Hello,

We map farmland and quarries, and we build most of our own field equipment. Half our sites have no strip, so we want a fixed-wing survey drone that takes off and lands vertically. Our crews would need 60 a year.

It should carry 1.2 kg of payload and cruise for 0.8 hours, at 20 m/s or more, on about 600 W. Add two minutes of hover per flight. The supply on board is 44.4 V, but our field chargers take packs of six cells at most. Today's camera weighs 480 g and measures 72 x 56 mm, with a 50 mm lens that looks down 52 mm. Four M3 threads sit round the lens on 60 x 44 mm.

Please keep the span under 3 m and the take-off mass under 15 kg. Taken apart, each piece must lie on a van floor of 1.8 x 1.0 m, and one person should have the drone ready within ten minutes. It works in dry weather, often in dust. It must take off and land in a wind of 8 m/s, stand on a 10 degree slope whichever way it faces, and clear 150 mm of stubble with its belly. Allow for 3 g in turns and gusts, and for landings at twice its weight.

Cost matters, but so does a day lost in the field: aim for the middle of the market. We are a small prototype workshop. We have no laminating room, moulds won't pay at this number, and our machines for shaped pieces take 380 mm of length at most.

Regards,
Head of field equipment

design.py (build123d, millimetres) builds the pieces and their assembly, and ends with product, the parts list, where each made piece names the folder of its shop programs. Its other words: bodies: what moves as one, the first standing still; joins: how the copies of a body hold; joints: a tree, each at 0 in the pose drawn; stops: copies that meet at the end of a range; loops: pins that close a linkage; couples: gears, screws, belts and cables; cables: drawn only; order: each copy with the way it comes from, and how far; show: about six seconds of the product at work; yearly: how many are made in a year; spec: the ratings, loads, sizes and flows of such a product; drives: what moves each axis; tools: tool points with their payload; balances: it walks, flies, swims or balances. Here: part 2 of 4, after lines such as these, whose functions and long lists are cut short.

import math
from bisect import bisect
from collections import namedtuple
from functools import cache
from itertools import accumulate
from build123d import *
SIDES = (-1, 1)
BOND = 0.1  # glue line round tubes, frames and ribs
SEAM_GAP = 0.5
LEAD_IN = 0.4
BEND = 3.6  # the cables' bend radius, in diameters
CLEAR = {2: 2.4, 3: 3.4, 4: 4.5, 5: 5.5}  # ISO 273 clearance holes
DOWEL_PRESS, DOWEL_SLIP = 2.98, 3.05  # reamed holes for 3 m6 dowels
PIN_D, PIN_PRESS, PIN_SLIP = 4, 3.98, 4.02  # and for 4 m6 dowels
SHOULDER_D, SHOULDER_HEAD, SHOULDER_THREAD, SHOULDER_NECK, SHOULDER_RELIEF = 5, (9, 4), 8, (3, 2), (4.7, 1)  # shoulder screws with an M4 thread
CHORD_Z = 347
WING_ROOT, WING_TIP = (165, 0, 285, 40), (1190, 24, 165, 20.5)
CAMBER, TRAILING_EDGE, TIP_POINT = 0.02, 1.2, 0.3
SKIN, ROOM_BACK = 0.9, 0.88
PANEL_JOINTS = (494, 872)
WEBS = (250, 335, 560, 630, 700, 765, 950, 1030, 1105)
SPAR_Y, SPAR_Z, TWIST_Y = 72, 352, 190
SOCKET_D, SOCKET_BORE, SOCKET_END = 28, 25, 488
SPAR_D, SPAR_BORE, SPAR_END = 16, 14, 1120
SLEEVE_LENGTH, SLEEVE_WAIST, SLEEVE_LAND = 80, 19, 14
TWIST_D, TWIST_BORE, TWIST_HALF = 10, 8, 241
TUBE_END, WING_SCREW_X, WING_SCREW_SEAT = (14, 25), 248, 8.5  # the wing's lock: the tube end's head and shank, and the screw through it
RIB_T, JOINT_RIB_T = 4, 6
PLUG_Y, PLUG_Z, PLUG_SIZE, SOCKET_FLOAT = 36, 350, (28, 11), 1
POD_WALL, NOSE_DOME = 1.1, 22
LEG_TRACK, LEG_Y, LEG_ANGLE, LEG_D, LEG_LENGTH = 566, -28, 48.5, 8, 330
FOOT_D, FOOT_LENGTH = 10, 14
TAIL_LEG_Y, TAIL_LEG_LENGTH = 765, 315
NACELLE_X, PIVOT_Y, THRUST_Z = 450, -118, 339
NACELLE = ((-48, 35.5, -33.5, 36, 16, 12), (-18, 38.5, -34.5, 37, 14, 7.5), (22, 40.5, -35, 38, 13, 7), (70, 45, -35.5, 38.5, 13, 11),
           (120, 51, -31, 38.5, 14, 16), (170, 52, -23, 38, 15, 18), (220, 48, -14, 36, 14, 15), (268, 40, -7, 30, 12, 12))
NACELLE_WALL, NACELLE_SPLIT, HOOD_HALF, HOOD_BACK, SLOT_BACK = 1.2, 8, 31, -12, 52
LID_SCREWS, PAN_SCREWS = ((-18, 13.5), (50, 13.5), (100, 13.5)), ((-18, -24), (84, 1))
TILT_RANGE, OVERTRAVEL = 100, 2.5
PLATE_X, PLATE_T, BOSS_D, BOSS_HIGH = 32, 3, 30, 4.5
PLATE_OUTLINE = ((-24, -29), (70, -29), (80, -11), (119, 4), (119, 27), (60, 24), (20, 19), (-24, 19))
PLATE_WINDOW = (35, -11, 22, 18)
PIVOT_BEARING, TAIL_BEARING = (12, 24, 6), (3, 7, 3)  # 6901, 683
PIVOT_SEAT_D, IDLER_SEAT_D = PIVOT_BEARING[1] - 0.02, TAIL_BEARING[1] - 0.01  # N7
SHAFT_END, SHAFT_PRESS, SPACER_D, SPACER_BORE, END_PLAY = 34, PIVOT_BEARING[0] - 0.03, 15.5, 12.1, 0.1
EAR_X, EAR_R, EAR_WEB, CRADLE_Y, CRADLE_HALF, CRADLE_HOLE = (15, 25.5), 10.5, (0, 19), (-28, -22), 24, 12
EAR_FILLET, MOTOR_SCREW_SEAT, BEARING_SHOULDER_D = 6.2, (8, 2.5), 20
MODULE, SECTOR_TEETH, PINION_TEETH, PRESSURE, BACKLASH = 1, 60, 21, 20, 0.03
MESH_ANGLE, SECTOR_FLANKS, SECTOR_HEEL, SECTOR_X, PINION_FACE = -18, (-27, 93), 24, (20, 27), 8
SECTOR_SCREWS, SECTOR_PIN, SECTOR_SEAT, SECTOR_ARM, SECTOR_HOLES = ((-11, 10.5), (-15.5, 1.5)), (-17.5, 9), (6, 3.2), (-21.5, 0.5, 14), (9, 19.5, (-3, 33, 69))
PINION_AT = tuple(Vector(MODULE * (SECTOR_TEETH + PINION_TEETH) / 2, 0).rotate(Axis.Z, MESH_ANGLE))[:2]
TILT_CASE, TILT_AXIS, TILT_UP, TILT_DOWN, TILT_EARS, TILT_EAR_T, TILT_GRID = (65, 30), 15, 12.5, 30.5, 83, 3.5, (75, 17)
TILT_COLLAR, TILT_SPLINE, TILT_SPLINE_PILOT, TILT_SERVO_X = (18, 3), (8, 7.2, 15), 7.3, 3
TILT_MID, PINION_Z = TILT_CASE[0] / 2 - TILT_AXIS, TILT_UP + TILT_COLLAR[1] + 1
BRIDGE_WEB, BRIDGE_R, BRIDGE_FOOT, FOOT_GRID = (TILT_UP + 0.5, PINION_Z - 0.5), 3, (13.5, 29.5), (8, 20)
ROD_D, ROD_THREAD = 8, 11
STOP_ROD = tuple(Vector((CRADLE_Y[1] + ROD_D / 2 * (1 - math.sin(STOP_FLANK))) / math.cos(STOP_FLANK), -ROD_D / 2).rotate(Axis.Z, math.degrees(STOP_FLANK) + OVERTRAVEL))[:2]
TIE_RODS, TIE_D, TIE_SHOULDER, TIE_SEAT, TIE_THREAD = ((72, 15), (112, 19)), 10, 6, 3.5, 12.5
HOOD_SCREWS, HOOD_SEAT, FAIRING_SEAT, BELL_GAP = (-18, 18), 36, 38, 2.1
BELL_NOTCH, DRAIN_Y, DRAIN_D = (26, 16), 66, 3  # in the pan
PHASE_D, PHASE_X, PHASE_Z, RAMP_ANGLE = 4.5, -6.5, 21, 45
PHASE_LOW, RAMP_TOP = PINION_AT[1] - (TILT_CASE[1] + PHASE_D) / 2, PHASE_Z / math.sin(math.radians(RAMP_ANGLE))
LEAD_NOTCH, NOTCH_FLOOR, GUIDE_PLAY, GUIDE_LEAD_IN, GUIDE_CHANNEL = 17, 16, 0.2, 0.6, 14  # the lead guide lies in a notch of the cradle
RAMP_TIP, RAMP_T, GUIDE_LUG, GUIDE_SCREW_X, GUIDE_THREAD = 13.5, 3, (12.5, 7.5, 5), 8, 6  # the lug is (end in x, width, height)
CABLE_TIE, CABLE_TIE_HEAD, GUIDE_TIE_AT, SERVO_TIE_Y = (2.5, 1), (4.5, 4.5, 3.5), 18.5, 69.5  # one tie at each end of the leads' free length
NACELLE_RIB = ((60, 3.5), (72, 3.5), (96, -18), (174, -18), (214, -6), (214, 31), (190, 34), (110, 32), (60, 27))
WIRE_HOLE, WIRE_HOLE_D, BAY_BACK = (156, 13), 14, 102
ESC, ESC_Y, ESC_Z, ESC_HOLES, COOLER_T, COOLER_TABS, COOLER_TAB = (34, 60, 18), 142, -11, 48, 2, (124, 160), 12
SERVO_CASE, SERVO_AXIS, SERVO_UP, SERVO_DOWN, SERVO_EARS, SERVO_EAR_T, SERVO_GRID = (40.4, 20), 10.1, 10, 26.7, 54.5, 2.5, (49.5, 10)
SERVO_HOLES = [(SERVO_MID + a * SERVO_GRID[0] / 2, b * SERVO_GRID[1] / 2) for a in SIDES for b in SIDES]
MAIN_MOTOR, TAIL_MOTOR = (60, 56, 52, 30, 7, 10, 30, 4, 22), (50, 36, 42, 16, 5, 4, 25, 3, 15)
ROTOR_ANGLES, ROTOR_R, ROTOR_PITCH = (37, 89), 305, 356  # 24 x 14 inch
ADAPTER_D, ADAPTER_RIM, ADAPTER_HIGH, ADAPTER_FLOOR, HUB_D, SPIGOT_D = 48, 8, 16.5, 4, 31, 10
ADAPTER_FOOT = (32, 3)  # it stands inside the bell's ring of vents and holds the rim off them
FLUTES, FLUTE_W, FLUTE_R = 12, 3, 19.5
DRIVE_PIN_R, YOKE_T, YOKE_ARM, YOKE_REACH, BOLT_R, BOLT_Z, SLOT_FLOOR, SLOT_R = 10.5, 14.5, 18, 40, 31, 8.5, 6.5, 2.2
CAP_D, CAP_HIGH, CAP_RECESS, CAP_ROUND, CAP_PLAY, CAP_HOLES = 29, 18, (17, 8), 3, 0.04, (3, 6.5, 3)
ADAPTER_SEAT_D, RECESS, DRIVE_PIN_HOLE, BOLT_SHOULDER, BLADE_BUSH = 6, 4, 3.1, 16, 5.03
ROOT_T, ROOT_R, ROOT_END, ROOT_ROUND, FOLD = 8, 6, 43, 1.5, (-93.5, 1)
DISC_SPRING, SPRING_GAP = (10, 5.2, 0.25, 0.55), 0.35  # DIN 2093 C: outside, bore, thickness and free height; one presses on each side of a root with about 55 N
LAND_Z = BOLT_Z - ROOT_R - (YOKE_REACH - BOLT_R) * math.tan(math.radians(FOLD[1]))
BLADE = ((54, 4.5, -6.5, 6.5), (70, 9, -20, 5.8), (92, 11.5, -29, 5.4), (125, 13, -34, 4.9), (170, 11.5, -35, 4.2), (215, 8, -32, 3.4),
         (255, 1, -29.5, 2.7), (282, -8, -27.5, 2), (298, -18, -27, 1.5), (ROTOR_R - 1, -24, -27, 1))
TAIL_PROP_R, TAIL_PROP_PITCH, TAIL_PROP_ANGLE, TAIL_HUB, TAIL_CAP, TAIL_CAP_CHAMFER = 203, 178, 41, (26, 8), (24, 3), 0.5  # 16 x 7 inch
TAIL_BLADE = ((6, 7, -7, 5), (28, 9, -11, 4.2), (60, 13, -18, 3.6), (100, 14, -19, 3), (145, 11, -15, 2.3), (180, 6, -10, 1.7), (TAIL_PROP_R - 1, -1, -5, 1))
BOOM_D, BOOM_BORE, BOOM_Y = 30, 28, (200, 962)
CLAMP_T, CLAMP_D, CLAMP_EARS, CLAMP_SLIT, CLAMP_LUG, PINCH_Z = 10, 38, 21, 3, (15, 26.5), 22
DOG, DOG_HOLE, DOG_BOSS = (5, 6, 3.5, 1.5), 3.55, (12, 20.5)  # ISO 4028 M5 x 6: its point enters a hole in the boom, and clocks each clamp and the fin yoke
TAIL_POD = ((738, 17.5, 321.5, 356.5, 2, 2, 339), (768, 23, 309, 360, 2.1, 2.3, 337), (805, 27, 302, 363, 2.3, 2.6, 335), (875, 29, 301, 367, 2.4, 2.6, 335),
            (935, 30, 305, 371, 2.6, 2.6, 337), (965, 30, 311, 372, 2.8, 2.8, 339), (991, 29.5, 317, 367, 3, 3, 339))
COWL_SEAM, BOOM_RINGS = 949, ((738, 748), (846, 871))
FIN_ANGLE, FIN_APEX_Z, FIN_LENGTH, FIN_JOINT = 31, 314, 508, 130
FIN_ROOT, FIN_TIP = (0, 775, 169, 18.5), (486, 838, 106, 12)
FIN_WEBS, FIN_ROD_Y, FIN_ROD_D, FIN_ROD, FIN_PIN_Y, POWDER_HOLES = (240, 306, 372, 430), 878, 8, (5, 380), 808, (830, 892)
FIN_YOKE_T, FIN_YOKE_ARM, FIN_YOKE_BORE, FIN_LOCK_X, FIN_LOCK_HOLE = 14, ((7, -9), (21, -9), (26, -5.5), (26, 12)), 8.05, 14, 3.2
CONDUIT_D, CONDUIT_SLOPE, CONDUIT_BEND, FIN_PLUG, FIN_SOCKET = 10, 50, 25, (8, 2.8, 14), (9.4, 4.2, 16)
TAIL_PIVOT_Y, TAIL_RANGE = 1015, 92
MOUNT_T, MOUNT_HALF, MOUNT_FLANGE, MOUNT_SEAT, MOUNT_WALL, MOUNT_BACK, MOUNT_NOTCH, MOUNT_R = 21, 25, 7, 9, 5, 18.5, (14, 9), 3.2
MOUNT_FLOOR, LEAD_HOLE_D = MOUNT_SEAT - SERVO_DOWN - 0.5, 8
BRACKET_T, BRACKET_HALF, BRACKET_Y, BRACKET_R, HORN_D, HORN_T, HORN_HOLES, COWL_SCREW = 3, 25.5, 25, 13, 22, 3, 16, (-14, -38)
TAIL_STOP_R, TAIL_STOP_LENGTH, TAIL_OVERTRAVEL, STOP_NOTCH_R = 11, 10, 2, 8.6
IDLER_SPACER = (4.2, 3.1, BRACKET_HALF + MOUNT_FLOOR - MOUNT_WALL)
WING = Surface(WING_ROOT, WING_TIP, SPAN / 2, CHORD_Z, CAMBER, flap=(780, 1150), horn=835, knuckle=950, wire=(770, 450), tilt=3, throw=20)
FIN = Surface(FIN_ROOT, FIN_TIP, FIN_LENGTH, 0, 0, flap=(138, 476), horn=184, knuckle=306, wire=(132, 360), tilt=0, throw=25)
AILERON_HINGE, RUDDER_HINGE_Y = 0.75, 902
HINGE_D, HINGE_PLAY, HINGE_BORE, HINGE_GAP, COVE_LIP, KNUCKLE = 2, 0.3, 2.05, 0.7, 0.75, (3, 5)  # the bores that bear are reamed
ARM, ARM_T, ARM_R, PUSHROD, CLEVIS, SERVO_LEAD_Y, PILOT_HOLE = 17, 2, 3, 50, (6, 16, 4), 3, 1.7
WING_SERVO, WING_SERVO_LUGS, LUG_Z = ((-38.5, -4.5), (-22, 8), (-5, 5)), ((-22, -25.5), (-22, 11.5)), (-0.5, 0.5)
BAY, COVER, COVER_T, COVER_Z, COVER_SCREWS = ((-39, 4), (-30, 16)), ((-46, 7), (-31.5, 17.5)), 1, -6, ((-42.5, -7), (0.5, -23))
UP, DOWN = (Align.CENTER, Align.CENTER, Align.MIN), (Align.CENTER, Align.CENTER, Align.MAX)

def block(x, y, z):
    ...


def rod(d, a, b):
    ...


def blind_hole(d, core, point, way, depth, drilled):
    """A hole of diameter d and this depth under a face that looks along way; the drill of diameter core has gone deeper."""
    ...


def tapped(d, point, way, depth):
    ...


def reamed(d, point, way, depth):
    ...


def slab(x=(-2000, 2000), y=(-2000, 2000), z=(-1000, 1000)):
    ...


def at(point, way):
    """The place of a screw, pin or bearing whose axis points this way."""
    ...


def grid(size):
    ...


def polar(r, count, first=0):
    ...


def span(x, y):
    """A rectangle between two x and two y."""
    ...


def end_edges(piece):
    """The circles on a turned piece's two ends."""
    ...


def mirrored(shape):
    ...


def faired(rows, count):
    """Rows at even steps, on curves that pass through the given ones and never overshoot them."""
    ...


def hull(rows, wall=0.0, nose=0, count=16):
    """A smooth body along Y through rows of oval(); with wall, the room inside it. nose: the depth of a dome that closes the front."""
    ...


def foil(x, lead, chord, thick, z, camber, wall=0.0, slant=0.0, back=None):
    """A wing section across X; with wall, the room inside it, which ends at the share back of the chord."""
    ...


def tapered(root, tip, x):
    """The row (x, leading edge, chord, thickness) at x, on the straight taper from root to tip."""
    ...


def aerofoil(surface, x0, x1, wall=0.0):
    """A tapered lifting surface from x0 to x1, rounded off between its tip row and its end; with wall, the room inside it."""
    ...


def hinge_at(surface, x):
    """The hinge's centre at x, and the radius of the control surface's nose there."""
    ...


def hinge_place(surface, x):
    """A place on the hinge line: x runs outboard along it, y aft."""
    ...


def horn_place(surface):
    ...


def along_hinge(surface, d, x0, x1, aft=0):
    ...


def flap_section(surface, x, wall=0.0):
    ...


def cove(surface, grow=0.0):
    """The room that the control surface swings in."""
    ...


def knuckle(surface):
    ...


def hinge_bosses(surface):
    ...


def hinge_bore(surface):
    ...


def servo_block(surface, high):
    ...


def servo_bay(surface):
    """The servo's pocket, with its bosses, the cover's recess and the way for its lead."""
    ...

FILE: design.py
def flap(surface):
    x0, x1 = surface.flap
    slot = KNUCKLE[0] / 2 + HINGE_GAP
    with BuildPart() as room:
        loft([Face(flap_section(surface, x, SKIN)) for x in (x0 + 3, x1 - 3)], ruled=True)
        add([slab((x - half, x + half)) for x, half in ((surface.knuckle, slot + 2.5), (surface.horn, 2.5))], mode=Mode.SUBTRACT, clean=False)
    with BuildPart() as piece:
        loft([Face(flap_section(surface, x)) for x in (x0, x1)], ruled=True)
        add(room.part, mode=Mode.SUBTRACT, clean=False)
        with BuildSketch(Plane(horn_place(surface) * Location(Plane.YZ))):
            Polygon((2, -3), (-ARM_R + 0.3, 1 - ARM), (ARM_R - 0.6, -ARM - 1.5), (15, -2.5), align=None)
            with Locations((0, -ARM)):
                Circle(ARM_R)
                Circle(HINGE_BORE / 2, mode=Mode.SUBTRACT)
        extrude(amount=ARM_T / 2, both=True, clean=False)
        add([hinge_place(surface, surface.knuckle) * block((-slot, slot), (-15, KNUCKLE[1] / 2 + HINGE_GAP), (-15, 15)),
             along_hinge(surface, HINGE_BORE, x0 - 1, x1 + 1), along_hinge(surface, HINGE_D + HINGE_PLAY, x0 + 4, x1 - 4),
             along_hinge(surface, 4, x0 - 1, x1 + 1, aft=8)], mode=Mode.SUBTRACT, clean=False)  # the last lets the powder out
    return piece.part


def hinge_wire(length):
    with BuildPart() as wire:
        Cylinder(HINGE_D / 2, length, align=UP)
    return wire.part


@cache
def make_right_aileron():
    return flap(WING)


def make_left_aileron():
    return mirrored(make_right_aileron())


def make_aileron_wire():
    return hinge_wire(WING.wire[1])


@cache
def make_right_ruddervator():
    return flap(FIN)


def make_left_ruddervator():
    return mirrored(make_right_ruddervator())


def make_ruddervator_wire():
    return hinge_wire(FIN.wire[1])


def make_servo_cover():
    with BuildPart() as cover:
        with BuildSketch():
            with Locations(tuple(sum(edges) / 2 for edges in COVER)):
                RectangleRounded(*(b - a for a, b in COVER), 2)
            SlotOverall(20, ARM_T + 2, rotation=90, mode=Mode.SUBTRACT)
            with Locations(*COVER_SCREWS):
                Circle(CLEAR[2] / 2, mode=Mode.SUBTRACT)
        extrude(amount=COVER_T / 2, both=True)
    return cover.part


# ---- Wing, drawn for the right side; ribs and webs are drawn in (y, z)

def web_holes(x, slot=True):
    """The cable way, the spar's seat and the slot that lightens a rib or web at x."""
    _, lead, chord, thick = tapered(WING_ROOT, WING_TIP, x)
    first, last = SPAR_Y + SOCKET_D / 2 + 8, min(lead + 0.66 * chord, TWIST_Y - 14)
    with BuildSketch() as holes:
        with Locations((lead + 0.125 * chord, CHORD_Z + 0.6 * CAMBER * chord)):
            Circle(0.22 * thick)
        with Locations((SPAR_Y, SPAR_Z)):
            Circle((SOCKET_D if x < SOCKET_END else SPAR_D) / 2 + BOND)
        if slot:
            with Locations(((first + last) / 2, CHORD_Z + 0.9 * CAMBER * chord)):
                SlotOverall(last - first, 0.42 * thick)
    return holes.sketch


def web(x, thick=SKIN, slot=True):
    with BuildPart() as wall:
        with BuildSketch(Plane.YZ.offset(x)):
            add(span((-50, 350), (300, 400)))
            add(web_holes(x, slot), mode=Mode.SUBTRACT)
        extrude(amount=thick)
    return wall.part


def wing_panel(x0, x1, keep):
    """Skin and webs from x0 to x1; keep: what else stays solid inside."""
    with BuildPart() as room:
        add(aerofoil(WING, x0 - 1, x1 + 1, SKIN), clean=False)
        for solid in [*(web(x) for x in WEBS if x0 < x < x1), *keep]:
            add(solid, mode=Mode.SUBTRACT, clean=False)
    with BuildPart() as panel:
        add(aerofoil(WING, x0, x1), clean=False)
        add(room.part, mode=Mode.SUBTRACT, clean=False)
    return panel.part


@cache
def make_right_inner_panel():
    root, land, half = WING_ROOT[0], WING_ROOT[0] + RIB_T, PLATE_X + BOND
    bay = lambda grow: block((NACELLE_X - half - grow, NACELLE_X + half + grow), (-50, BAY_BACK + grow), (300, 400))
    wire_y, wire_z, tube_end = PIVOT_Y + WIRE_HOLE[0], THRUST_Z + WIRE_HOLE[1], TWIST_HALF + TUBE_END[0]
    lock = lambda d, low: rod(d, (WING_SCREW_X, TWIST_Y, SPAR_Z + low), (WING_SCREW_X, TWIST_Y, SPAR_Z + 30))
    with BuildPart() as panel:
        add(wing_panel(root, PANEL_JOINTS[0], [web(land, 1.5, slot=False), bay(1.2), lock(TUBE_END[0], -30),
                                               rod(TWIST_D + 3, (land, TWIST_Y, SPAR_Z), (tube_end + 3, TWIST_Y, SPAR_Z))]), clean=False)
        add([bay(0), lock(CLEAR[4], 0), lock(8.4, WING_SCREW_SEAT), rod(TWIST_D + 0.3, (root, TWIST_Y, SPAR_Z), (tube_end + 5, TWIST_Y, SPAR_Z)),
             rod(SOCKET_D + 2 * BOND, (NACELLE_X - 40, SPAR_Y, SPAR_Z), (SOCKET_END, SPAR_Y, SPAR_Z)), rod(WIRE_HOLE_D, (NACELLE_X - 40, wire_y, wire_z), (SOCKET_END, wire_y, wire_z))], mode=Mode.SUBTRACT, clean=False)
        with BuildSketch(Plane.YZ.offset(root)):
            with Locations((PLUG_Y, PLUG_Z)):
                Rectangle(PLUG_SIZE[0] + 1, PLUG_SIZE[1] + 1)
        extrude(amount=RIB_T + 3, mode=Mode.SUBTRACT, clean=False)
    return panel.part


def make_left_inner_panel():
    return mirrored(make_right_inner_panel())


@cache
def make_right_middle_panel():
    with BuildPart() as panel:
        add(wing_panel(*PANEL_JOINTS, [cove(WING, SKIN), hinge_bosses(WING)[0], servo_block(WING, WING_SERVO[2][1] + 2.6)]), clean=False)
        for cut in (cove(WING), hinge_bore(WING), servo_bay(WING)):
            add(cut, mode=Mode.SUBTRACT, clean=False)
    return panel.part


def make_left_middle_panel():
    return mirrored(make_right_middle_panel())


@cache
def make_right_tip_panel():
    with BuildPart() as panel:
        add(wing_panel(PANEL_JOINTS[1], WING.end, [cove(WING, SKIN), hinge_bosses(WING)[1]]), clean=False)
        add(cove(WING), mode=Mode.SUBTRACT, clean=False)
        add(knuckle(WING), clean=False)
        add(hinge_bore(WING), mode=Mode.SUBTRACT, clean=False)
    return panel.part


def make_left_tip_panel():
    return mirrored(make_right_tip_panel())


def rib_outline(x):
    return Face(Plane.YZ.offset(x).to_local_coords(foil(*tapered(WING_ROOT, WING_TIP, x), CHORD_Z, CAMBER, SKIN + BOND, back=ROOM_BACK - 0.005)))


def make_root_rib():
    with BuildPart() as rib:
        with BuildSketch():
            add(rib_outline(WING_ROOT[0] + RIB_T))
            for y, d in ((SPAR_Y, SOCKET_D + 2 * BOND), (TWIST_Y, TWIST_D + 0.3)):
                with Locations((y, SPAR_Z)):
                    Circle(d / 2, mode=Mode.SUBTRACT)
            with Locations((PLUG_Y, PLUG_Z)):
                Rectangle(PLUG_SIZE[0] + 2 * BOND, PLUG_SIZE[1] + 2 * BOND, mode=Mode.SUBTRACT)
        extrude(amount=RIB_T, dir=(0, 0, 1))
    return rib.part


def joint_rib(x):
    """Half of it is bonded into each of two panels."""
    outboard = x + JOINT_RIB_T / 2
    centre, r = hinge_at(WING, outboard)
    with BuildPart() as rib:
        with BuildSketch():
            add(rib_outline(outboard))
            if x > WING.flap[0]:
                add(span((centre.Y - r - HINGE_GAP - SKIN - 0.4, 400), (300, 400)), mode=Mode.SUBTRACT)
            add(web_holes(x + (20 if x > WING.flap[0] else 0)), mode=Mode.SUBTRACT)
        extrude(amount=JOINT_RIB_T, dir=(0, 0, 1))
    return rib.part


def make_inner_joint_rib():
    return joint_rib(PANEL_JOINTS[0])


def make_outer_joint_rib():
    return joint_rib(PANEL_JOINTS[1])


def make_spar_sleeve():
    """It steps the socket tube down to the outer spar."""
    with BuildPart() as sleeve:
        Cylinder(SOCKET_BORE / 2 - BOND, SLEEVE_LENGTH, align=UP)
        with Locations((0, 0, SLEEVE_LAND)):
            Cylinder(SOCKET_BORE, SLEEVE_LENGTH - 2 * SLEEVE_LAND, align=UP, mode=Mode.SUBTRACT)
            Cylinder(SLEEVE_WAIST / 2, SLEEVE_LENGTH - 2 * SLEEVE_LAND, align=UP)
        Cylinder((SPAR_D + BOND) / 2, SLEEVE_LENGTH, align=UP, mode=Mode.SUBTRACT)
        chamfer(end_edges(sleeve), LEAD_IN)
    return sleeve.part


def make_tube_end():
    """Its shank is bonded into the anti-twist tube; the wing's screw enters its head from above."""
    head, shank = TUBE_END
    with BuildPart() as end:
        Cylinder(TWIST_D / 2, head, align=UP)
        chamfer(end.edges().sort_by(Axis.Z)[-1], 1)
        Cylinder((TWIST_BORE - BOND) / 2, shank, align=DOWN)
        chamfer(end.edges().sort_by(Axis.Z)[0], LEAD_IN)
        add(rod(4, *((0, side * TWIST_D, WING_SCREW_X - TWIST_HALF) for side in SIDES)), mode=Mode.SUBTRACT)
    return end.part


# ---- Nacelle, drawn about its pivot; the tilt drive is the same on both sides

def nacelle_section(y, half, bottom, top, above, below):
    with BuildSketch() as section:
        add(span((-half, half), (bottom, top)))
        fillet(section.vertices().group_by(Axis.Y)[-1], above)
        fillet(section.vertices().group_by(Axis.Y)[0], below)
    return Plane.XZ.offset(-y) * section.face()


def bell_opening(reach):
    return rod(MAIN_MOTOR[0] + 2 * BELL_GAP, (0, NACELLE[0][0] - reach, 0), (0, NACELLE[0][0] + NACELLE_WALL + reach, 0))


@cache
def nacelle_whole():
    """Lid, pan and hood before they are parted. Cooling air enters round the motor and leaves at the rear."""
    rows, w = faired(NACELLE, 11), NACELLE_WALL
    inner = [(y + (w if k in (0, len(rows) - 1) else 0), half - w, bottom + w, top - w, above - w, below - w) for k, (y, half, bottom, top, above, below) in enumerate(rows)]
    bosses = [rod(9.4, (side * (PLATE_X + PLATE_T), y, z), (side * 60, y, z)) for side in SIDES for y, z in LID_SCREWS + PAN_SCREWS]
    posts = [block((x - 4, x + 4), (CRADLE_Y[0] + 0.2, CRADLE_Y[1] + 1), (CRADLE_HALF, 50)) for x in HOOD_SCREWS]
    with BuildPart() as room:
        add(Solid.make_loft([nacelle_section(*row).outer_wire() for row in inner]), clean=False)
        add(bosses + posts, mode=Mode.SUBTRACT, clean=False)
    with BuildPart() as whole:
        add(Solid.make_loft([nacelle_section(*row).outer_wire() for row in rows]), clean=False)
        add(room.part, mode=Mode.SUBTRACT, clean=False)
        add(bell_opening(0.1), mode=Mode.SUBTRACT, clean=False)
    return whole.part


def fairing(zone, screws):
    wing = Pos(-NACELLE_X, -PIVOT_Y, -THRUST_Z) * Solid.make_loft([foil(*tapered(WING_ROOT, WING_TIP, NACELLE_X + x), CHORD_Z, CAMBER, -SEAM_GAP, back=1) for x in (-60, 60)], ruled=True)
    slot = HOOD_HALF + 0.7
    with BuildPart() as half:
        add(nacelle_whole() & zone, clean=False)
        add(wing, mode=Mode.SUBTRACT, clean=False)
        with BuildSketch():  # motor and hood swing up through this
            with Locations((0, SLOT_BACK - 60)):
                RectangleRounded(2 * slot, 120, 3)
        extrude(amount=50, mode=Mode.SUBTRACT, clean=False)
        add([rod(d, (side * x, y, z), (side * 70, y, z)) for side in SIDES for y, z in screws for d, x in ((CLEAR[3], PLATE_X), (6.6, FAIRING_SEAT))], mode=Mode.SUBTRACT, clean=False)
    return half.part


@cache
def make_right_nacelle_lid():
    return fairing(slab(z=(NACELLE_SPLIT + SEAM_GAP / 2, 100)), LID_SCREWS)


def make_left_nacelle_lid():
    return mirrored(make_right_nacelle_lid())


@cache
def make_right_nacelle_pan():
    with BuildPart() as pan:
        add(fairing(slab(z=(-100, NACELLE_SPLIT - SEAM_GAP / 2)), PAN_SCREWS), clean=False)
        add(Rot(OVERTRAVEL, 0, 0) * bell_opening(2), mode=Mode.SUBTRACT, clean=False)  # the bell runs free on the forward stop too
        with BuildSketch(Plane.XY.offset(-20)):  # room for the bell's rim, and a drain at the floor's lowest point
            with Locations((0, NACELLE[0][0])):
                RectangleRounded(BELL_NOTCH[0], 2 * BELL_NOTCH[1], 6)
            with Locations((0, DRAIN_Y)):
                Circle(DRAIN_D / 2)
        extrude(amount=-30, mode=Mode.SUBTRACT, clean=False)
    return pan.part


def make_left_nacelle_pan():
    return mirrored(make_right_nacelle_pan())


def make_hood():
    y = sum(CRADLE_Y) / 2
    with BuildPart() as hood:
        add(nacelle_whole() & block((-HOOD_HALF, HOOD_HALF), (-60, HOOD_BACK), (CRADLE_HALF - 2, 50)), clean=False)
        add([rod(d, (x, y, z), (x, y, 50)) for x in HOOD_SCREWS for d, z in ((CLEAR[3], 0), (6.4, HOOD_SEAT))], mode=Mode.SUBTRACT, clean=False)
    return hood.part


def make_nacelle_rib():
    with BuildPart() as rib:
        with BuildSketch() as outline:
            Polygon(*NACELLE_RIB, align=None)
            fillet(outline.vertices(), 4)
            for d, spots in ((SOCKET_D + 2 * BOND, [(SPAR_Y - PIVOT_Y, SPAR_Z - THRUST_Z)]), (WIRE_HOLE_D, [WIRE_HOLE]), (TIE_D + 2 * BOND, TIE_RODS), (CLEAR[4], [LID_SCREWS[-1], PAN_SCREWS[-1]])):
                with Locations(*spots):
                    Circle(d / 2, mode=Mode.SUBTRACT)
            with Locations(*[(y, ESC_Z - COOLER_T / 2 + 0.4) for y in COOLER_TABS]):
                Rectangle(COOLER_TAB + 2 * BOND, COOLER_T + 1, mode=Mode.SUBTRACT)
        extrude(amount=RIB_T)
    return rib.part


def make_cooling_plate():
    with BuildPart() as plate:
        with BuildSketch():
            RectangleRounded(2 * (PLATE_X - RIB_T - BOND), ESC[1] + 6, 2)
            with Locations(*[(0, y - ESC_Y) for y in COOLER_TABS]):
                Rectangle(2 * (PLATE_X - SEAM_GAP), COOLER_TAB)
            with GridLocations(1, ESC_HOLES, 1, 2):
                Circle(CLEAR[3] / 2, mode=Mode.SUBTRACT)
        extrude(amount=COOLER_T)
    return plate.part


def foot_holes():
    """The servo bridge's two screws and two dowels, from the servo's shaft."""
    spots = [(sum(BRIDGE_FOOT) / 2 + a, b) for a, b in grid(FOOT_GRID)]
    return spots[1:3], spots[::3]


def plate_holes(side):
    """A side plate's holes in (y, z): for M4 screws, reamed for the tie screws, tapped M3, and reamed for dowels. The servo stands on the right plate."""
    screws, dowels = ([(PINION_AT[0] + a, PINION_AT[1] + b) for a, b in spots if side > 0] for spots in foot_holes())
    return [STOP_ROD, *screws], TIE_RODS, [*LID_SCREWS, *PAN_SCREWS], dowels


def side_plate(side):
    face = PLATE_X - BOSS_HIGH
    with BuildPart() as plate:
        with BuildSketch(Plane.YZ.offset(PLATE_X)) as outline:
            Polygon(*PLATE_OUTLINE, align=None)
            fillet(outline.vertices(), 4)
            with Locations(PLATE_WINDOW[:2]):
                RectangleRounded(*PLATE_WINDOW[2:], 4, mode=Mode.SUBTRACT)
            for d, spots in zip((CLEAR[4], SHOULDER_D, 3, DOWEL_SLIP), plate_holes(side)):
                for spot in spots:
                    with Locations(spot):
                        Circle(d / 2, mode=Mode.SUBTRACT)
        extrude(amount=PLATE_T)
        add(rod(BOSS_D, (face, 0, 0), (PLATE_X, 0, 0)))
        with Locations(at((face, 0, 0), (-1, 0, 0))):
            CounterSinkHole(PIVOT_SEAT_D / 2, PIVOT_SEAT_D / 2 + LEAD_IN, PIVOT_BEARING[2], 90)
            Hole(BEARING_SHOULDER_D / 2, BOSS_HIGH + PLATE_T)
    return plate.part


def make_right_side_plate():
    return side_plate(1)


def make_left_side_plate():
    return mirrored(side_plate(-1))


def make_stop_rod():
    with BuildPart() as stop:
        Cylinder(ROD_D / 2, 2 * PLATE_X)
        chamfer(stop.edges().filter_by(GeomType.CIRCLE), LEAD_IN)
        add([tapped(4, (0, 0, way * PLATE_X), (0, 0, way), ROD_THREAD) for way in SIDES], mode=Mode.SUBTRACT)
    return stop.part


def make_tie_rod():
    """It passes through both ribs and is bonded there, with the side plates as the jig. The plates are clamped to its ends, and located by the screws' shoulders."""
    with BuildPart() as tie:
        Cylinder(TIE_D / 2, 2 * PLATE_X)
        chamfer(tie.edges().filter_by(GeomType.CIRCLE), LEAD_IN)
        for way in SIDES:
            add([tapped(4, (0, 0, way * PLATE_X), (0, 0, way), TIE_THREAD), rod(SHOULDER_D, (0, 0, way * PLATE_X), (0, 0, way * (PLATE_X - TIE_SEAT)))], mode=Mode.SUBTRACT)
            with Locations(at((0, 0, way * PLATE_X), (0, 0, way))):
                CounterSinkHole(SHOULDER_D / 2, SHOULDER_D / 2 + LEAD_IN, 1, 90)
    return tie.part


def tilt_servo_holes():
    return [(TILT_MID + a, b) for a, b in grid(TILT_GRID)]


def make_servo_bridge():
    """In the servo's frame. The servo's collar is centred in its web and the ears are screwed to its legs; its foot is dowelled to the side plate."""
    top, half = PLATE_X - TILT_SERVO_X, TILT_CASE[1] / 2
    screws, dowels = foot_holes()
    with BuildPart() as bridge:
        with BuildSketch(Plane.XY.offset(TILT_EAR_T)):
            with Locations((TILT_MID, 0)):
                RectangleRounded(TILT_EARS, TILT_CASE[1], BRIDGE_R)
        extrude(amount=BRIDGE_WEB[1] - TILT_EAR_T)
        add(block(BRIDGE_FOOT, (-half, half), (BRIDGE_WEB[1], top)))
        add(block((-TILT_AXIS - 0.5, TILT_CASE[0] - TILT_AXIS + 0.5), (-half, half), (0, BRIDGE_WEB[0])), mode=Mode.SUBTRACT)
        with Locations(at((0, 0, BRIDGE_WEB[0]), (0, 0, -1))):
            CounterSinkHole(TILT_COLLAR[0] / 2, TILT_COLLAR[0] / 2 + LEAD_IN, BRIDGE_WEB[1] - BRIDGE_WEB[0], 90)
        add([*(rod(4, (x, y, 0), (x, y, top)) for x, y in tilt_servo_holes()), *(tapped(4, (x, y, top), (0, 0, 1), 9) for x, y in screws),
             *(reamed(DOWEL_PRESS, (x, y, top), (0, 0, 1), 8 - PLATE_T) for x, y in dowels)], mode=Mode.SUBTRACT)
    return bridge.part


def gear_outline(teeth):
    """Involute teeth, one of them centred on x."""
    pitch, pressure = MODULE * teeth / 2, math.radians(PRESSURE)
    base, root, tip = pitch * math.cos(pressure), pitch - 1.25 * MODULE, pitch + MODULE
    involute = lambda a: math.tan(a) - a
    half = lambda r: math.pi / 2 / teeth - BACKLASH / 2 / pitch + involute(pressure) - involute(math.acos(min(base / r, 1)))
    first = max(base, root)
    radii = [root, *[(root + base) / 2] * (base > root), *(first + (tip - first) * share for share in (0.05, 0.18, 0.4, 0.7, 1))]
    spot = lambda r, a: Vector(r * math.cos(a), r * math.sin(a))
    edges = []
    for k in range(teeth):
        mid, step = 2 * math.pi * k / teeth, 2 * math.pi / teeth
        rising, falling = [spot(r, mid - half(r)) for r in radii], [spot(r, mid + half(r)) for r in radii[::-1]]
        edges += [Edge.make_spline(rising), Edge.make_three_point_arc(rising[-1], spot(tip, mid), falling[0]), Edge.make_spline(falling),
                  Edge.make_three_point_arc(falling[-1], spot(root, mid + step / 2), spot(root, mid + step - half(root)))]
    return Face(Wire(edges))


def spline_points(spline):
    """A servo's spline: (outside, root, teeth)."""
    d, root, teeth = spline
    return [point for pair in zip(polar(d / 2, teeth), polar(root / 2, teeth, 180 / teeth)) for point in pair]


def make_pinion():
    with BuildPart() as pinion:
        with BuildSketch():
            add(gear_outline(PINION_TEETH))
            Polygon(*spline_points(TILT_SPLINE), align=None, mode=Mode.SUBTRACT)
            Circle(TILT_SPLINE_PILOT / 2, mode=Mode.SUBTRACT)
        extrude(amount=PINION_FACE)
        for z, way in ((PINION_FACE, 1), (0, -1)):
            with Locations(at((0, 0, z), (0, 0, way))):
                CounterSinkHole(TILT_SPLINE_PILOT / 2, TILT_SPLINE[0] / 2 + 0.1, 1, 90)
    return pinion.part


def sector_blank():
    """The sector's outline before its teeth are cut; its arm lies on the cradle's ear."""
    (front, low, high), tip = SECTOR_ARM, MODULE * (SECTOR_TEETH / 2 + 1)
    first, middle, last = (polar(tip, 1, angle)[0] for angle in (SECTOR_FLANKS[0], sum(SECTOR_FLANKS) / 2, SECTOR_FLANKS[1]))
    heel = polar(SECTOR_HEEL, 1, SECTOR_FLANKS[1])[0]
    with BuildSketch() as blank:
        with BuildLine():
            Polyline(last, heel, (front, high), (front, low), ear_tangent(EAR_WEB[0], 1), (0, 0), first)
            ThreePointArc(first, middle, last)
        make_face()
        Circle(EAR_R)
        fillet([v for v in blank.vertices() if v.X > 0 and abs(math.hypot(v.X, v.Y) - EAR_R) < 0.01 or math.dist((v.X, v.Y), heel) < 0.01], 4.2)
    return blank.sketch


def sector_holes():
    return [polar(SECTOR_HOLES[1], 1, angle)[0] for angle in SECTOR_HOLES[2]]


def make_sector():
    """Pressed on the right pivot shaft, which centres it in the cradle's ear; pinned and screwed to that ear. Its hub bears on the bearing's inner ring. It is greased."""
    face, hub = SECTOR_X[1] - SECTOR_X[0], PLATE_X - BOSS_HIGH - END_PLAY / 2 - SECTOR_X[0]
    with BuildPart() as sector:
        with BuildSketch():
            add(gear_outline(SECTOR_TEETH))
            add(sector_blank(), mode=Mode.INTERSECT)
            for d, spots in ((SECTOR_HOLES[0], sector_holes()), (PIN_SLIP, [SECTOR_PIN])):
                with Locations(*spots):
                    Circle(d / 2, mode=Mode.SUBTRACT)
        extrude(amount=face)
        Cylinder(SPACER_D / 2, hub, align=UP)
        for z, way in ((hub, 1), (0, -1)):
            with Locations(at((0, 0, z), (0, 0, way))):
                CounterSinkHole(SHAFT_PRESS / 2, SHAFT_PRESS / 2 + LEAD_IN, hub, 90)
        with Locations(*[(x, y, face) for x, y in SECTOR_SCREWS]):
            CounterBoreHole(CLEAR[3] / 2, SECTOR_SEAT[0] / 2, SECTOR_SEAT[1], face)
    return sector.part


def make_pivot_shaft():
    """One stub in each ear of the cradle, flush with its inner face; ground to k5 for the bearing."""
    with BuildPart() as shaft:
        Cylinder(PIVOT_BEARING[0] / 2, SHAFT_END - EAR_X[0], align=UP)
        chamfer(end_edges(shaft), LEAD_IN)
    return shaft.part


def make_bearing_spacer():
    with BuildPart() as spacer:
        Cylinder(SPACER_D / 2, PLATE_X - BOSS_HIGH - EAR_X[1] - END_PLAY / 2, align=UP)
        Hole(SPACER_BORE / 2)
    return spacer.part


def motor_screws(motor):
    return polar(motor[6] / 2, 4, 45)


def ear_tangent(z, way):
    """Where a line from the cradle's back at z touches its ear."""
    return polar(EAR_R, 1, math.degrees(math.atan2(z, CRADLE_Y[1]) + way * math.acos(EAR_R / math.hypot(CRADLE_Y[1], z))))[0]

def make_cradle():
    """The right ear is cut back for the sector. With pan and lead guide off, a driver reaches the motor's screws from below, at 80 and at 100 degrees of tilt."""
    front, back = CRADLE_Y
    low, high = ear_tangent(EAR_WEB[0], 1), ear_tangent(EAR_WEB[1], -1)
    with BuildPart() as cradle:
        with BuildSketch(Plane.YZ) as outline:
            with BuildLine():
                Polyline(high, (back, EAR_WEB[1]), (back, CRADLE_HALF), (front, CRADLE_HALF), (front, -CRADLE_HALF), (back, -CRADLE_HALF), (back, EAR_WEB[0]), low)
                ThreePointArc(low, (EAR_R, 0), high)
            make_face()
            fillet([v for v in outline.vertices() if abs(v.X - back) < 0.01 and abs(v.Y) < CRADLE_HALF - 1], EAR_FILLET)
        extrude(amount=EAR_X[1], both=True)
        add([block(x, (back, 20), (-30, 30)) for x in ((-EAR_X[0], EAR_X[0]), (SECTOR_X[0], EAR_X[1]))], mode=Mode.SUBTRACT)
        for side, x in zip(SIDES, (-EAR_X[1], SECTOR_X[0])):
            with Locations(at((x, 0, 0), (side, 0, 0))):
                CounterSinkHole(PIVOT_BEARING[0] / 2, PIVOT_BEARING[0] / 2 + LEAD_IN, EAR_X[1], 90)
        add([rod(d, (EAR_X[0], y, z), (SECTOR_X[0], y, z)) for d, spots in ((3, SECTOR_SCREWS), (PIN_PRESS, [SECTOR_PIN])) for y, z in spots], mode=Mode.SUBTRACT)
        with Locations(at((0, back, 0), (0, 1, 0))):
            Hole(CRADLE_HOLE / 2, back - front)
            with Locations(*motor_screws(MAIN_MOTOR)):
                CounterBoreHole(CLEAR[4] / 2, MOTOR_SCREW_SEAT[0] / 2, MOTOR_SCREW_SEAT[1], back - front)
        add([*(tapped(3, (x, (front + back) / 2, CRADLE_HALF), (0, 0, 1), 9) for x in HOOD_SCREWS), rod(4, (-sum(EAR_X) / 2, 0, 0), (-sum(EAR_X) / 2, EAR_R, 0))], mode=Mode.SUBTRACT)
        add([block((PHASE_X - LEAD_NOTCH / 2, PHASE_X + LEAD_NOTCH / 2), CRADLE_Y, (NOTCH_FLOOR, CRADLE_HALF)),
             tapped(3, (GUIDE_SCREW_X, (front + back) / 2, CRADLE_HALF), (0, 0, 1), GUIDE_THREAD)], mode=Mode.SUBTRACT)
    return cradle.part


def on_ramp(along, above=0):
    """A point in (y, z), so far from the tilt axis along the motor's leads and so far above their centres."""
    return tuple(Vector(-along, above).rotate(Axis.Z, -RAMP_ANGLE))[:2]


def ramp_place(along):
    """There x runs across the leads, y up from the ramp and z along them."""
    return Plane((PHASE_X, *on_ramp(along)), (1, 0, 0), (0, *on_ramp(1))).location


def make_lead_guide():
    """It lines the cradle's notch, and its ramp aims the motor's leads at the tilt axis. A cable tie in its waist takes their pull off the motor."""
    front, back, r = CRADLE_Y[0] + GUIDE_PLAY, CRADLE_Y[1] + GUIDE_PLAY, PHASE_D / 2
    floor, top, half, slope = NOTCH_FLOOR + GUIDE_PLAY, CRADLE_HALF - GUIDE_PLAY, LEAD_NOTCH / 2 - GUIDE_PLAY, math.radians(RAMP_ANGLE)
    heel = on_ramp((-back - (r + RAMP_T) * math.sin(slope)) / math.cos(slope), -r - RAMP_T)
    crest, knee = on_ramp((top - r * math.cos(slope)) / math.sin(slope), r), on_ramp(RAMP_TOP - r * math.tan(slope / 2), -r)
    with BuildPart() as guide:
        with BuildSketch(Plane.YZ.offset(PHASE_X)):
            Polygon((front, floor), (back, floor), heel, on_ramp(RAMP_TIP, -r - RAMP_T), on_ramp(RAMP_TIP, r), crest, (front, top), align=None)
        extrude(amount=half, both=True)
        chamfer([edge for edge in guide.edges().filter_by(Plane.YZ) if edge.center().Z < floor + 0.01 and edge.center().Y < on_ramp(RAMP_TIP, -r - RAMP_T)[0]], GUIDE_LEAD_IN)
        add(block((PHASE_X + GUIDE_CHANNEL / 2, PHASE_X + half), (front, front + GUIDE_LUG[1]), (top - 1, CRADLE_HALF)))
        add(block((PHASE_X + GUIDE_CHANNEL / 2, GUIDE_LUG[0]), (front, front + GUIDE_LUG[1]), (CRADLE_HALF, CRADLE_HALF + GUIDE_LUG[2])))
        with BuildSketch(Plane.YZ.offset(PHASE_X)) as channel:
            nose = on_ramp(RAMP_TIP, -r)
            Polygon(nose, knee, (front - 2, knee[1]), (front - 2, CRADLE_HALF), (0, CRADLE_HALF), on_ramp(0, -r - RAMP_T), on_ramp(RAMP_TIP, -r - RAMP_T), align=None)
            for corner, radius in ((knee, BEND * PHASE_D - r), (nose, RAMP_T - 1)):
                fillet(channel.vertices().sort_by_distance((*corner, 0))[0], radius)
        extrude(amount=GUIDE_CHANNEL / 2, both=True, mode=Mode.SUBTRACT)
        with Locations(ramp_place(GUIDE_TIE_AT)):
            with Locations(*[(side * half, 0) for side in SIDES]):
                Box(2 * half - GUIDE_CHANNEL, 2 * (PHASE_D + RAMP_T), CABLE_TIE[0] + 2 * GUIDE_PLAY, mode=Mode.SUBTRACT)
        with Locations((GUIDE_SCREW_X, sum(CRADLE_Y) / 2, CRADLE_HALF + GUIDE_LUG[2])):
            Hole(CLEAR[3] / 2, GUIDE_LUG[2])
    return guide.part


# ---- Rotor heads; z points forward along the shaft

def adapter_outline():
    top, spigot = ADAPTER_HIGH + YOKE_T + RECESS - 1, SPIGOT_D / 2 - 0.01
    rim, foot, lift = ADAPTER_D / 2, ADAPTER_FOOT[0] / 2, ADAPTER_FOOT[1]
    return [(0, 0), (foot - LEAD_IN, 0), (foot, LEAD_IN), (foot, lift), (rim - LEAD_IN, lift), (rim, lift + LEAD_IN), (rim, ADAPTER_RIM), (HUB_D / 2, ADAPTER_HIGH),
            (spigot, ADAPTER_HIGH), (spigot, top - LEAD_IN), (spigot - LEAD_IN, top), (0, top)]


def make_hub_adapter():
    top = adapter_outline()[-1][1]
    with BuildPart() as adapter:
        with BuildSketch(Plane.XZ):
            Polygon(*adapter_outline(), align=None)
        revolve(axis=Axis.Z)
        with BuildSketch(Plane.XY.offset(ADAPTER_RIM)):  # flutes in the cone
            with PolarLocations(FLUTE_R + 5, FLUTES):
                SlotCenterToCenter(10, FLUTE_W)
        extrude(amount=ADAPTER_HIGH, mode=Mode.SUBTRACT)
        Cylinder(MAIN_MOTOR[5] / 2, RECESS, align=UP, mode=Mode.SUBTRACT)
        chamfer(adapter.faces().sort_by(Axis.Z)[0].inner_wires().edges(), LEAD_IN)
        with Locations(*[(x, y, ADAPTER_HIGH) for x, y in polar(MAIN_MOTOR[8] / 2, 4, 45)]):
            CounterBoreHole(CLEAR[3] / 2, ADAPTER_SEAT_D / 2, ADAPTER_HIGH - ADAPTER_FLOOR, ADAPTER_HIGH)
        add([tapped(5, (0, 0, top), (0, 0, 1), 11), *(reamed(DOWEL_PRESS, (x, y, ADAPTER_HIGH), (0, 0, 1), 6) for x, y in polar(DRIVE_PIN_R, 2, 90))], mode=Mode.SUBTRACT)
    return adapter.part


def make_hub_yoke():
    with BuildPart() as yoke:
        with BuildSketch() as outline:
            Circle(HUB_D / 2)
            with PolarLocations(YOKE_REACH / 2, 3):
                Rectangle(YOKE_REACH, YOKE_ARM)
            fillet([v for v in outline.vertices() if math.hypot(v.X, v.Y) < HUB_D / 2 + 1], 4.5)
            fillet([v for v in outline.vertices() if math.hypot(v.X, v.Y) > YOKE_REACH], 1.2)
            with Locations(*polar(DRIVE_PIN_R, 2, 90)):
                Circle(DRIVE_PIN_HOLE / 2, mode=Mode.SUBTRACT)
        extrude(amount=YOKE_T)
        with BuildSketch(Plane.XY.offset(LAND_Z)):  # the forks
            with PolarLocations(BOLT_R - SLOT_FLOOR + 10, 3):
                RectangleRounded(20, ROOT_T + 2 * SPRING_GAP, SLOT_R)
        extrude(amount=YOKE_T, mode=Mode.SUBTRACT)
        for z, way in ((YOKE_T, 1), (0, -1)):
            with Locations(at((0, 0, z), (0, 0, way))):
                CounterSinkHole(SPIGOT_D / 2, SPIGOT_D / 2 + LEAD_IN, YOKE_T, 90)
        with Locations((0, 0, BOLT_Z)), PolarLocations(BOLT_R, 3):
            Cylinder(SHOULDER_D / 2, YOKE_ARM, rotation=(90, 0, 0), mode=Mode.SUBTRACT)
    return yoke.part


def make_hub_cap():
    with BuildPart() as cap:
        Cylinder(CAP_D / 2, CAP_HIGH, align=UP)
        fillet(cap.edges().sort_by(Axis.Z)[-1], CAP_ROUND)
        chamfer(cap.edges().sort_by(Axis.Z)[0], LEAD_IN)
        with Locations((0, 0, CAP_HIGH)):
            CounterBoreHole(CLEAR[5] / 2, CAP_RECESS[0] / 2, CAP_RECESS[1], CAP_HIGH)
        d, r, deep = CAP_HOLES
        add([blind_hole(d, d, (x, y, CAP_HIGH - CAP_RECESS[1]), (0, 0, 1), deep / 2, deep) for x, y in polar(r, 3)], mode=Mode.SUBTRACT)
        with Locations(at((0, 0, 0), (0, 0, -1))):
            CounterSinkHole((SPIGOT_D + CAP_PLAY) / 2, (SPIGOT_D + CAP_PLAY) / 2 + LEAD_IN, RECESS, 90)
    return cap.part


def blade_section(row, pitch, steepest=48):
    """A blade's section at its radius, set for the pitch; it turns clockwise, seen from +z, and pulls toward +z."""
    r, lead, trail, thick = row
    angle = min(math.degrees(math.atan(pitch / (2 * math.pi * r))), steepest)
    slant = math.cos(math.radians(angle))
    return Rot(-angle, 0, 0) * foil(r, -lead / slant, (lead - trail) / slant, thick, 0, 2 * CAMBER)


def make_blade(hand):
    """Folding carbon blade with a bushed root; hand 1 turns anticlockwise, seen from the front."""
    with BuildPart() as blade:
        with BuildSketch(Plane.XZ):
            add(span((BOLT_R, ROOT_END), (-ROOT_R, ROOT_R)))
            with Locations((BOLT_R, 0)):
                Circle(ROOT_R)
        extrude(amount=ROOT_T / 2, both=True)
        fillet([edge for edge in blade.edges() if abs(edge.center().Y) > 1 and edge.center().X < ROOT_END - 1], ROOT_ROUND)
        add(rod(BLADE_BUSH, (BOLT_R, -ROOT_T, 0), (BOLT_R, ROOT_T, 0)), mode=Mode.SUBTRACT)
        shank = Rot(-88, 0, 0) * foil(ROOT_END - 1, 0.4 - ROOT_R, 2 * ROOT_R - 0.8, ROOT_T - 1.2, 0, 0)
        wing = Solid.make_loft([shank, *(blade_section(row, ROTOR_PITCH) for row in BLADE)])
        add(wing.mirror(Plane.XZ) if hand > 0 else wing, clean=False)
    return blade.part


# ---- Tail; a fin is drawn lying flat, with x from the apex of the V

FIN_PLACE = Pos(0, 0, FIN_APEX_Z) * Rot(0, -FIN_ANGLE, 0)
FIN_LEAD_Y = RUDDER_HINGE_Y - PUSHROD + SERVO_LEAD_Y


def fin_bores(play):
    """For the fin's rod and its locating pin."""
    return [rod(FIN_ROD_D + play, (FIN_YOKE_ARM[-1][0], FIN_ROD_Y, 0), (FIN_ROD[1] + 1, FIN_ROD_Y, 0)), rod(4 + play, (FIN_JOINT - 11, FIN_PIN_Y, 0), (FIN_JOINT + 11, FIN_PIN_Y, 0))]


def conduit_corners():
    """The servo lead's way in the fin's frame: from the boom's axis down into the stub, and along that to its end."""
    boom = (FIN_PLACE.inverse() * Pos(0, FIN_LEAD_Y, THRUST_Z)).position
    return [boom, Vector(boom.X + boom.Z / math.tan(math.radians(CONDUIT_SLOPE)), FIN_LEAD_Y, 0), Vector(FIN_JOINT + 1, FIN_LEAD_Y, 0)]


def conduit(d):
    with BuildPart() as way:
        with BuildLine() as path:
            FilletPolyline(*conduit_corners(), radius=CONDUIT_BEND)
        with BuildSketch(Plane(conduit_corners()[-1], z_dir=(1, 0, 0))):
            Circle(d / 2)
        sweep(path=path.line)
    return way.part


def fin_web(x):
    _, lead, chord, thick = tapered(FIN_ROOT, FIN_TIP, x)
    first, last = lead + 0.12 * chord, FIN_ROD_Y - 9
    with BuildPart() as wall:
        with BuildSketch(Plane.YZ.offset(x)):
            add(span((700, 1000), (-20, 20)))
            with Locations(((first + last) / 2, 0)):
                SlotOverall(last - first, 0.45 * thick, mode=Mode.SUBTRACT)
        extrude(amount=SKIN)
    return wall.part


@cache
def make_right_fin():
    with BuildPart() as room:
        add(aerofoil(FIN, FIN_JOINT + 2.5, FIN.end, SKIN), clean=False)
        for solid in [*map(fin_web, FIN_WEBS), cove(FIN, SKIN), *hinge_bosses(FIN), servo_block(FIN, 20),
                      rod(7, (FIN_JOINT, FIN_PIN_Y, 0), (FIN_JOINT + 13, FIN_PIN_Y, 0)), block((FIN_JOINT, FIN_JOINT + 14), (FIN_LEAD_Y - 7, FIN_ROD_Y + 6), (-20, 20))]:
            add(solid, mode=Mode.SUBTRACT, clean=False)
    with BuildPart() as fin:
        add(aerofoil(FIN, FIN_JOINT, FIN.end), clean=False)
        add(room.part, mode=Mode.SUBTRACT, clean=False)
        add(cove(FIN), mode=Mode.SUBTRACT, clean=False)
        add(knuckle(FIN), clean=False)
        plug_seat = Pos(FIN_JOINT, FIN_LEAD_Y, 0) * Box(FIN_PLUG[2] + 2, FIN_PLUG[0] + 2 * BOND, FIN_PLUG[1] + 2 * BOND, mode=Mode.PRIVATE)
        powder_hole = along_hinge(FIN, 4, FIN.flap[1], FIN.flap[1] + 3, aft=7)
        for cut in (hinge_bore(FIN), servo_bay(FIN), plug_seat, powder_hole, *fin_bores(2 * BOND)):
            add(cut, mode=Mode.SUBTRACT, clean=False)
    return fin.part


def make_left_fin():
    return mirrored(make_right_fin())


def make_tail_root():
    """The fairing round the boom's end, with the stubs of both fins and the socket of the tail leg. It is open at the rear, for the fin yoke."""
    leg_top, yoke_face = FOOT_D / 2 + TAIL_LEG_LENGTH, FIN_YOKE_ARM[0][1]
    socket = rod(LEG_D + 6, (0, TAIL_LEG_Y, leg_top - 28), (0, TAIL_LEG_Y, THRUST_Z - 8))
    both = lambda solid: [FIN_PLACE * solid, (FIN_PLACE * solid).mirror(Plane.YZ)]
    lock_way = lambda d, z: both(rod(d, (FIN_LOCK_X, FIN_ROD_Y, z), (FIN_LOCK_X, FIN_ROD_Y, -30)))
    sleeve = conduit(CONDUIT_D + 2 * SKIN)
    with BuildPart() as stub_room:
        add(aerofoil(FIN, 20, FIN_JOINT - 2.5, SKIN), clean=False)
        for solid in (FIN_PLACE.inverse() * hull(TAIL_POD), sleeve, block((0, FIN_JOINT), (FIN_ROD_Y - 5.4, FIN_ROD_Y + 5.4), (-20, 20)), rod(7, (FIN_JOINT - 13, FIN_PIN_Y, 0), (FIN_JOINT, FIN_PIN_Y, 0))):
            add(solid, mode=Mode.SUBTRACT, clean=False)
    with BuildPart() as room:
        add(hull(TAIL_POD, POD_WALL) & slab(y=(TAIL_POD[0][0] + 1, COWL_SEAM + 1)), clean=False)
        add([rod(BOOM_D + 3, (0, a, THRUST_Z), (0, b, THRUST_Z)) + slab(y=(b - 1.5, b)) for a, b in BOOM_RINGS], mode=Mode.SUBTRACT, clean=False)
        for solid in (socket, *both(sleeve), *lock_way(9, yoke_face - 0.5)):
            add(solid, mode=Mode.SUBTRACT, clean=False)
    with BuildPart() as root:
        add(hull(TAIL_POD) & slab(y=(0, COWL_SEAM)), clean=False)
        for solid in (*both(aerofoil(FIN, 14, FIN_JOINT)), socket):
            add(solid, clean=False)
        for solid in (room.part, *both(stub_room.part), rod(BOOM_D + 2 * BOND, (0, 700, THRUST_Z), (0, 1000, THRUST_Z)), rod(LEG_D + 2 * BOND, (0, TAIL_LEG_Y, 200), (0, TAIL_LEG_Y, leg_top)),
                      *both(conduit(CONDUIT_D)), *lock_way(6.6, yoke_face), rod(6.4, (0, FIN_ROD_Y, THRUST_Z), (0, FIN_ROD_Y, THRUST_Z + 50))):
            add(solid, mode=Mode.SUBTRACT, clean=False)
        powder_holes = [rod(6, (FIN_JOINT - 4, y, 0), (FIN_JOINT + 1, y, 0)) for y in POWDER_HOLES]
        add([cut for bore in (*fin_bores(3 * BOND), *powder_holes) for cut in both(bore)], mode=Mode.SUBTRACT, clean=False)
    return root.part


def fin_yoke_place(side, x, z):
    """A place on one of the yoke's arms, from the boom's axis; its x runs out along the rod."""
    return Pos(0, 0, -THRUST_Z) * Rot(0, 0, 90 - 90 * side) * FIN_PLACE * Pos(x, 0, z)


def make_fin_yoke():
    """Bonded and pinned on the boom, it takes the bending of both fin rods. A screw through each rod's cross hole locks the fin."""
    left, right = ([((p := fin_yoke_place(side, x, z).position).X, p.Z) for x, z in FIN_YOKE_ARM] for side in SIDES)
    mouth, floor = FIN_YOKE_ARM[-1][0], FIN_ROD[0] - 0.5
    with BuildPart() as yoke:
        with BuildSketch(Plane.XZ) as outline:
            Polygon(*right, *left[::-1], align=None)
            Circle(CLAMP_D / 2)
            add(span((-DOG_BOSS[0] / 2, DOG_BOSS[0] / 2), (0, DOG_BOSS[1])))
            fillet([v for v in outline.vertices() if abs(math.hypot(v.X, v.Y) - CLAMP_D / 2) < 0.01 and abs(v.Y) > 1], 3.2)
        extrude(amount=FIN_YOKE_T / 2, both=True)
        for way in SIDES:
            with Locations(at((0, way * FIN_YOKE_T / 2, 0), (0, way, 0))):
                CounterSinkHole(BOOM_D / 2 + BOND, BOOM_D / 2 + BOND + LEAD_IN, FIN_YOKE_T, 90)
        add(rod(DOG[0], (0, 0, 0), (0, 0, CLAMP_D)), mode=Mode.SUBTRACT)
        for side in SIDES:
            arm = fin_yoke_place(side, 0, 0)
            add([arm * reamed(FIN_YOKE_BORE, (mouth, 0, 0), (1, 0, 0), mouth - floor), arm * rod(3, (FIN_LOCK_X, 0, 0), (FIN_LOCK_X, 0, -20))], mode=Mode.SUBTRACT)
            with Locations(arm * at((mouth, 0, 0), (1, 0, 0))):
                CounterSinkHole(FIN_YOKE_BORE / 2, FIN_YOKE_BORE / 2 + LEAD_IN, 1, 90)
    return yoke.part


def make_tail_cowl():
    x, y = COWL_SCREW[0], TAIL_PIVOT_Y + COWL_SCREW[1]
    post = lambda d, way, start: rod(d, (x, y, THRUST_Z + way * start), (x, y, THRUST_Z + way * 50))
    with BuildPart() as room:
        add(hull(TAIL_POD, POD_WALL), clean=False)
        add([post(9.4, way, MOUNT_T / 2) for way in SIDES], mode=Mode.SUBTRACT, clean=False)
    with BuildPart() as cowl:
        add(hull(TAIL_POD) & slab(y=(COWL_SEAM + SEAM_GAP, 1100)), clean=False)
        add(room.part, mode=Mode.SUBTRACT, clean=False)
        add([post(d, way, start) for way in SIDES for d, start in ((CLEAR[3], 0), (6.6, MOUNT_T / 2 + 3))], mode=Mode.SUBTRACT, clean=False)
    return cowl.part


def tail_servo_holes():
    return [(MOUNT_SEAT, a, b) for a, b in SERVO_HOLES]


def make_tail_mount():
    """Drawn about the tail's pivot. It holds the tilt servo between its two legs and carries the idler bearing's screw."""
    front, floor = BOOM_Y[1] - TAIL_PIVOT_Y, MOUNT_FLOOR
    legs = (SERVO_AXIS - SERVO_CASE[0] - 0.5, SERVO_AXIS + 0.5)
    with BuildPart() as mount:
        with BuildSketch() as outline:
            Polygon((-MOUNT_HALF, front), (MOUNT_HALF, front), (MOUNT_HALF, front + MOUNT_FLANGE), (MOUNT_SEAT, front + MOUNT_FLANGE), (MOUNT_SEAT, MOUNT_BACK), (floor - MOUNT_WALL, MOUNT_BACK),
                    (floor - MOUNT_WALL, front + MOUNT_FLANGE + 4), (-MOUNT_HALF, front + MOUNT_FLANGE), align=None)
            fillet([v for v in outline.vertices() if front + 1 < v.Y < 0 and abs(v.X) < MOUNT_HALF - 1 or v.X < 0 < v.Y], MOUNT_R)
            add(span((floor, MOUNT_HALF), legs), mode=Mode.SUBTRACT)
            with Locations((floor + MOUNT_R, legs[0]), (floor + MOUNT_R, legs[1])):  # corner reliefs; the servo's lead leaves by the rear one
                Circle(MOUNT_R, mode=Mode.SUBTRACT)
            with Locations((0, front)):  # the leads leave the boom here
                RectangleRounded(MOUNT_NOTCH[0], 2 * MOUNT_NOTCH[1], MOUNT_R, mode=Mode.SUBTRACT)
            with Locations(COWL_SCREW):
                Circle(1.5, mode=Mode.SUBTRACT)
        extrude(amount=MOUNT_T / 2, both=True)
        add([*(tapped(3, point, (1, 0, 0), 7) for point in tail_servo_holes()), *(tapped(3, (side * CLAMP_EARS, front, 0), (0, -1, 0), 8.5) for side in SIDES),
             *(rod(d, (floor - MOUNT_WALL, y, 0), (floor, y, 0)) for d, y in ((TAIL_BEARING[0], 0), (PIN_PRESS, -TAIL_STOP_R)))], mode=Mode.SUBTRACT)
    return mount.part


def stop_notch():
    """The notch in the rim of the bracket's left cheek, in (y, z); its ends meet the stop pin just past the ends of the tilt's range."""
    first, last = 180 - TAIL_OVERTRAVEL, 180 + TAIL_RANGE + TAIL_OVERTRAVEL
    end = lambda angle, way: [tuple(Vector(r, way * PIN_D / 2).rotate(Axis.Z, angle))[:2] for r in (PIN_D, 2 * BRACKET_R)]
    with BuildSketch() as notch:
        Polygon(*end(first, -1), polar(2 * BRACKET_R, 1, (first + last) / 2)[0], *end(last, 1)[::-1], align=None)
        Circle(STOP_NOTCH_R, mode=Mode.SUBTRACT)
    return notch.sketch


def make_tail_bracket():
    """Drawn about the tail's pivot; bent from sheet at a radius of its thickness."""
    outer, back = BRACKET_HALF + BRACKET_T, BRACKET_Y + BRACKET_T
    with BuildPart() as bracket:
        with BuildSketch() as section:
            add(span((-outer, outer), (-BRACKET_R, back)))
            fillet(section.vertices().group_by(Axis.Y)[-1], 2 * BRACKET_T)
            with Locations((0, 0)):
                RectangleRounded(2 * BRACKET_HALF, 2 * BRACKET_Y, BRACKET_T, mode=Mode.SUBTRACT)
        extrude(amount=BRACKET_R, both=True)
        with BuildSketch(Plane.YZ):
            Circle(BRACKET_R)
            add(span((0, back), (-BRACKET_R, BRACKET_R)))
            Circle(IDLER_SEAT_D / 2, mode=Mode.SUBTRACT)
        extrude(amount=outer, both=True, mode=Mode.INTERSECT)
        extrude(Plane.YZ * stop_notch(), amount=outer, dir=(-1, 0, 0), mode=Mode.SUBTRACT)
        add([rod(CLEAR[3], (0, y, z), (outer, y, z)) for y, z in polar(HORN_HOLES / 2, 4, 45)], mode=Mode.SUBTRACT)
        with Locations(at((0, back, 0), (0, 1, 0))):
            Hole(LEAD_HOLE_D / 2, BRACKET_T)
            with Locations(*motor_screws(TAIL_MOTOR)):
                Hole(CLEAR[3] / 2, BRACKET_T)
    return bracket.part


def make_idler_spacer():
    """One on each side of the idler bearing's inner ring."""
    d, bore, length = IDLER_SPACER
    with BuildPart() as spacer:
        Cylinder(d / 2, length, align=UP)
        Hole(bore / 2)
    return spacer.part


def make_propeller_cap():
    with BuildPart() as cap:
        Cylinder(TAIL_CAP[0] / 2, TAIL_CAP[1], align=UP)
        chamfer(cap.edges().sort_by(Axis.Z)[-1], TAIL_CAP_CHAMFER)
        with Locations(*polar(TAIL_MOTOR[8] / 2, 2, 90)):
            Hole(CLEAR[3] / 2)
    return cap.part


def make_tail_propeller():
    """It pulls toward +z."""
    blade = Solid.make_loft([blade_section(row, TAIL_PROP_PITCH, 0.55 * row[0]) for row in TAIL_BLADE])
    with BuildPart() as propeller:
        Cylinder(TAIL_HUB[0] / 2, TAIL_HUB[1])
        for angle in (0, 180):
            add(Rot(0, 0, angle) * blade, clean=False)
        add([rod(d, (x, y, -10), (x, y, 10)) for d, spots in ((TAIL_MOTOR[5], [(0, 0)]), (3.2, polar(TAIL_MOTOR[8] / 2, 2, 90))) for x, y in spots], mode=Mode.SUBTRACT, clean=False)
        add([rod(TAIL_MOTOR[0] - 4, (0, 0, way * TAIL_HUB[1] / 2), (0, 0, way * 20)) for way in SIDES], mode=Mode.SUBTRACT, clean=False)
    return propeller.part


# ---- Bought parts

def screw(d, length, head, high, key, rounding):
    with BuildPart() as piece:
        Cylinder(head / 2, high, align=UP)
        fillet(piece.edges().sort_by(Axis.Z)[-1], rounding)
        Cylinder(d / 2, length, align=DOWN)
        with BuildSketch(Plane.XY.offset(high)):
            RegularPolygon(key / 2, 6, major_radius=False)
        extrude(amount=-0.55 * high, mode=Mode.SUBTRACT)
    return piece.part


@cache
def make_cap_screw(d, length):
    return screw(d, length, {3: 5.5, 4: 7, 5: 8.5}[d], d, {3: 2.5, 4: 3, 5: 4}[d], d / 10)  # ISO 4762


@cache
def make_button_screw(d, length):
    return screw(d, length, 1.9 * d, 0.55 * d, {3: 2, 4: 2.5}[d], 0.46 * d)  # ISO 7380


@cache
def make_tapping_screw():
    return screw(2.2, 6.5, 4.2, 1.8, 1.3, 0.8)
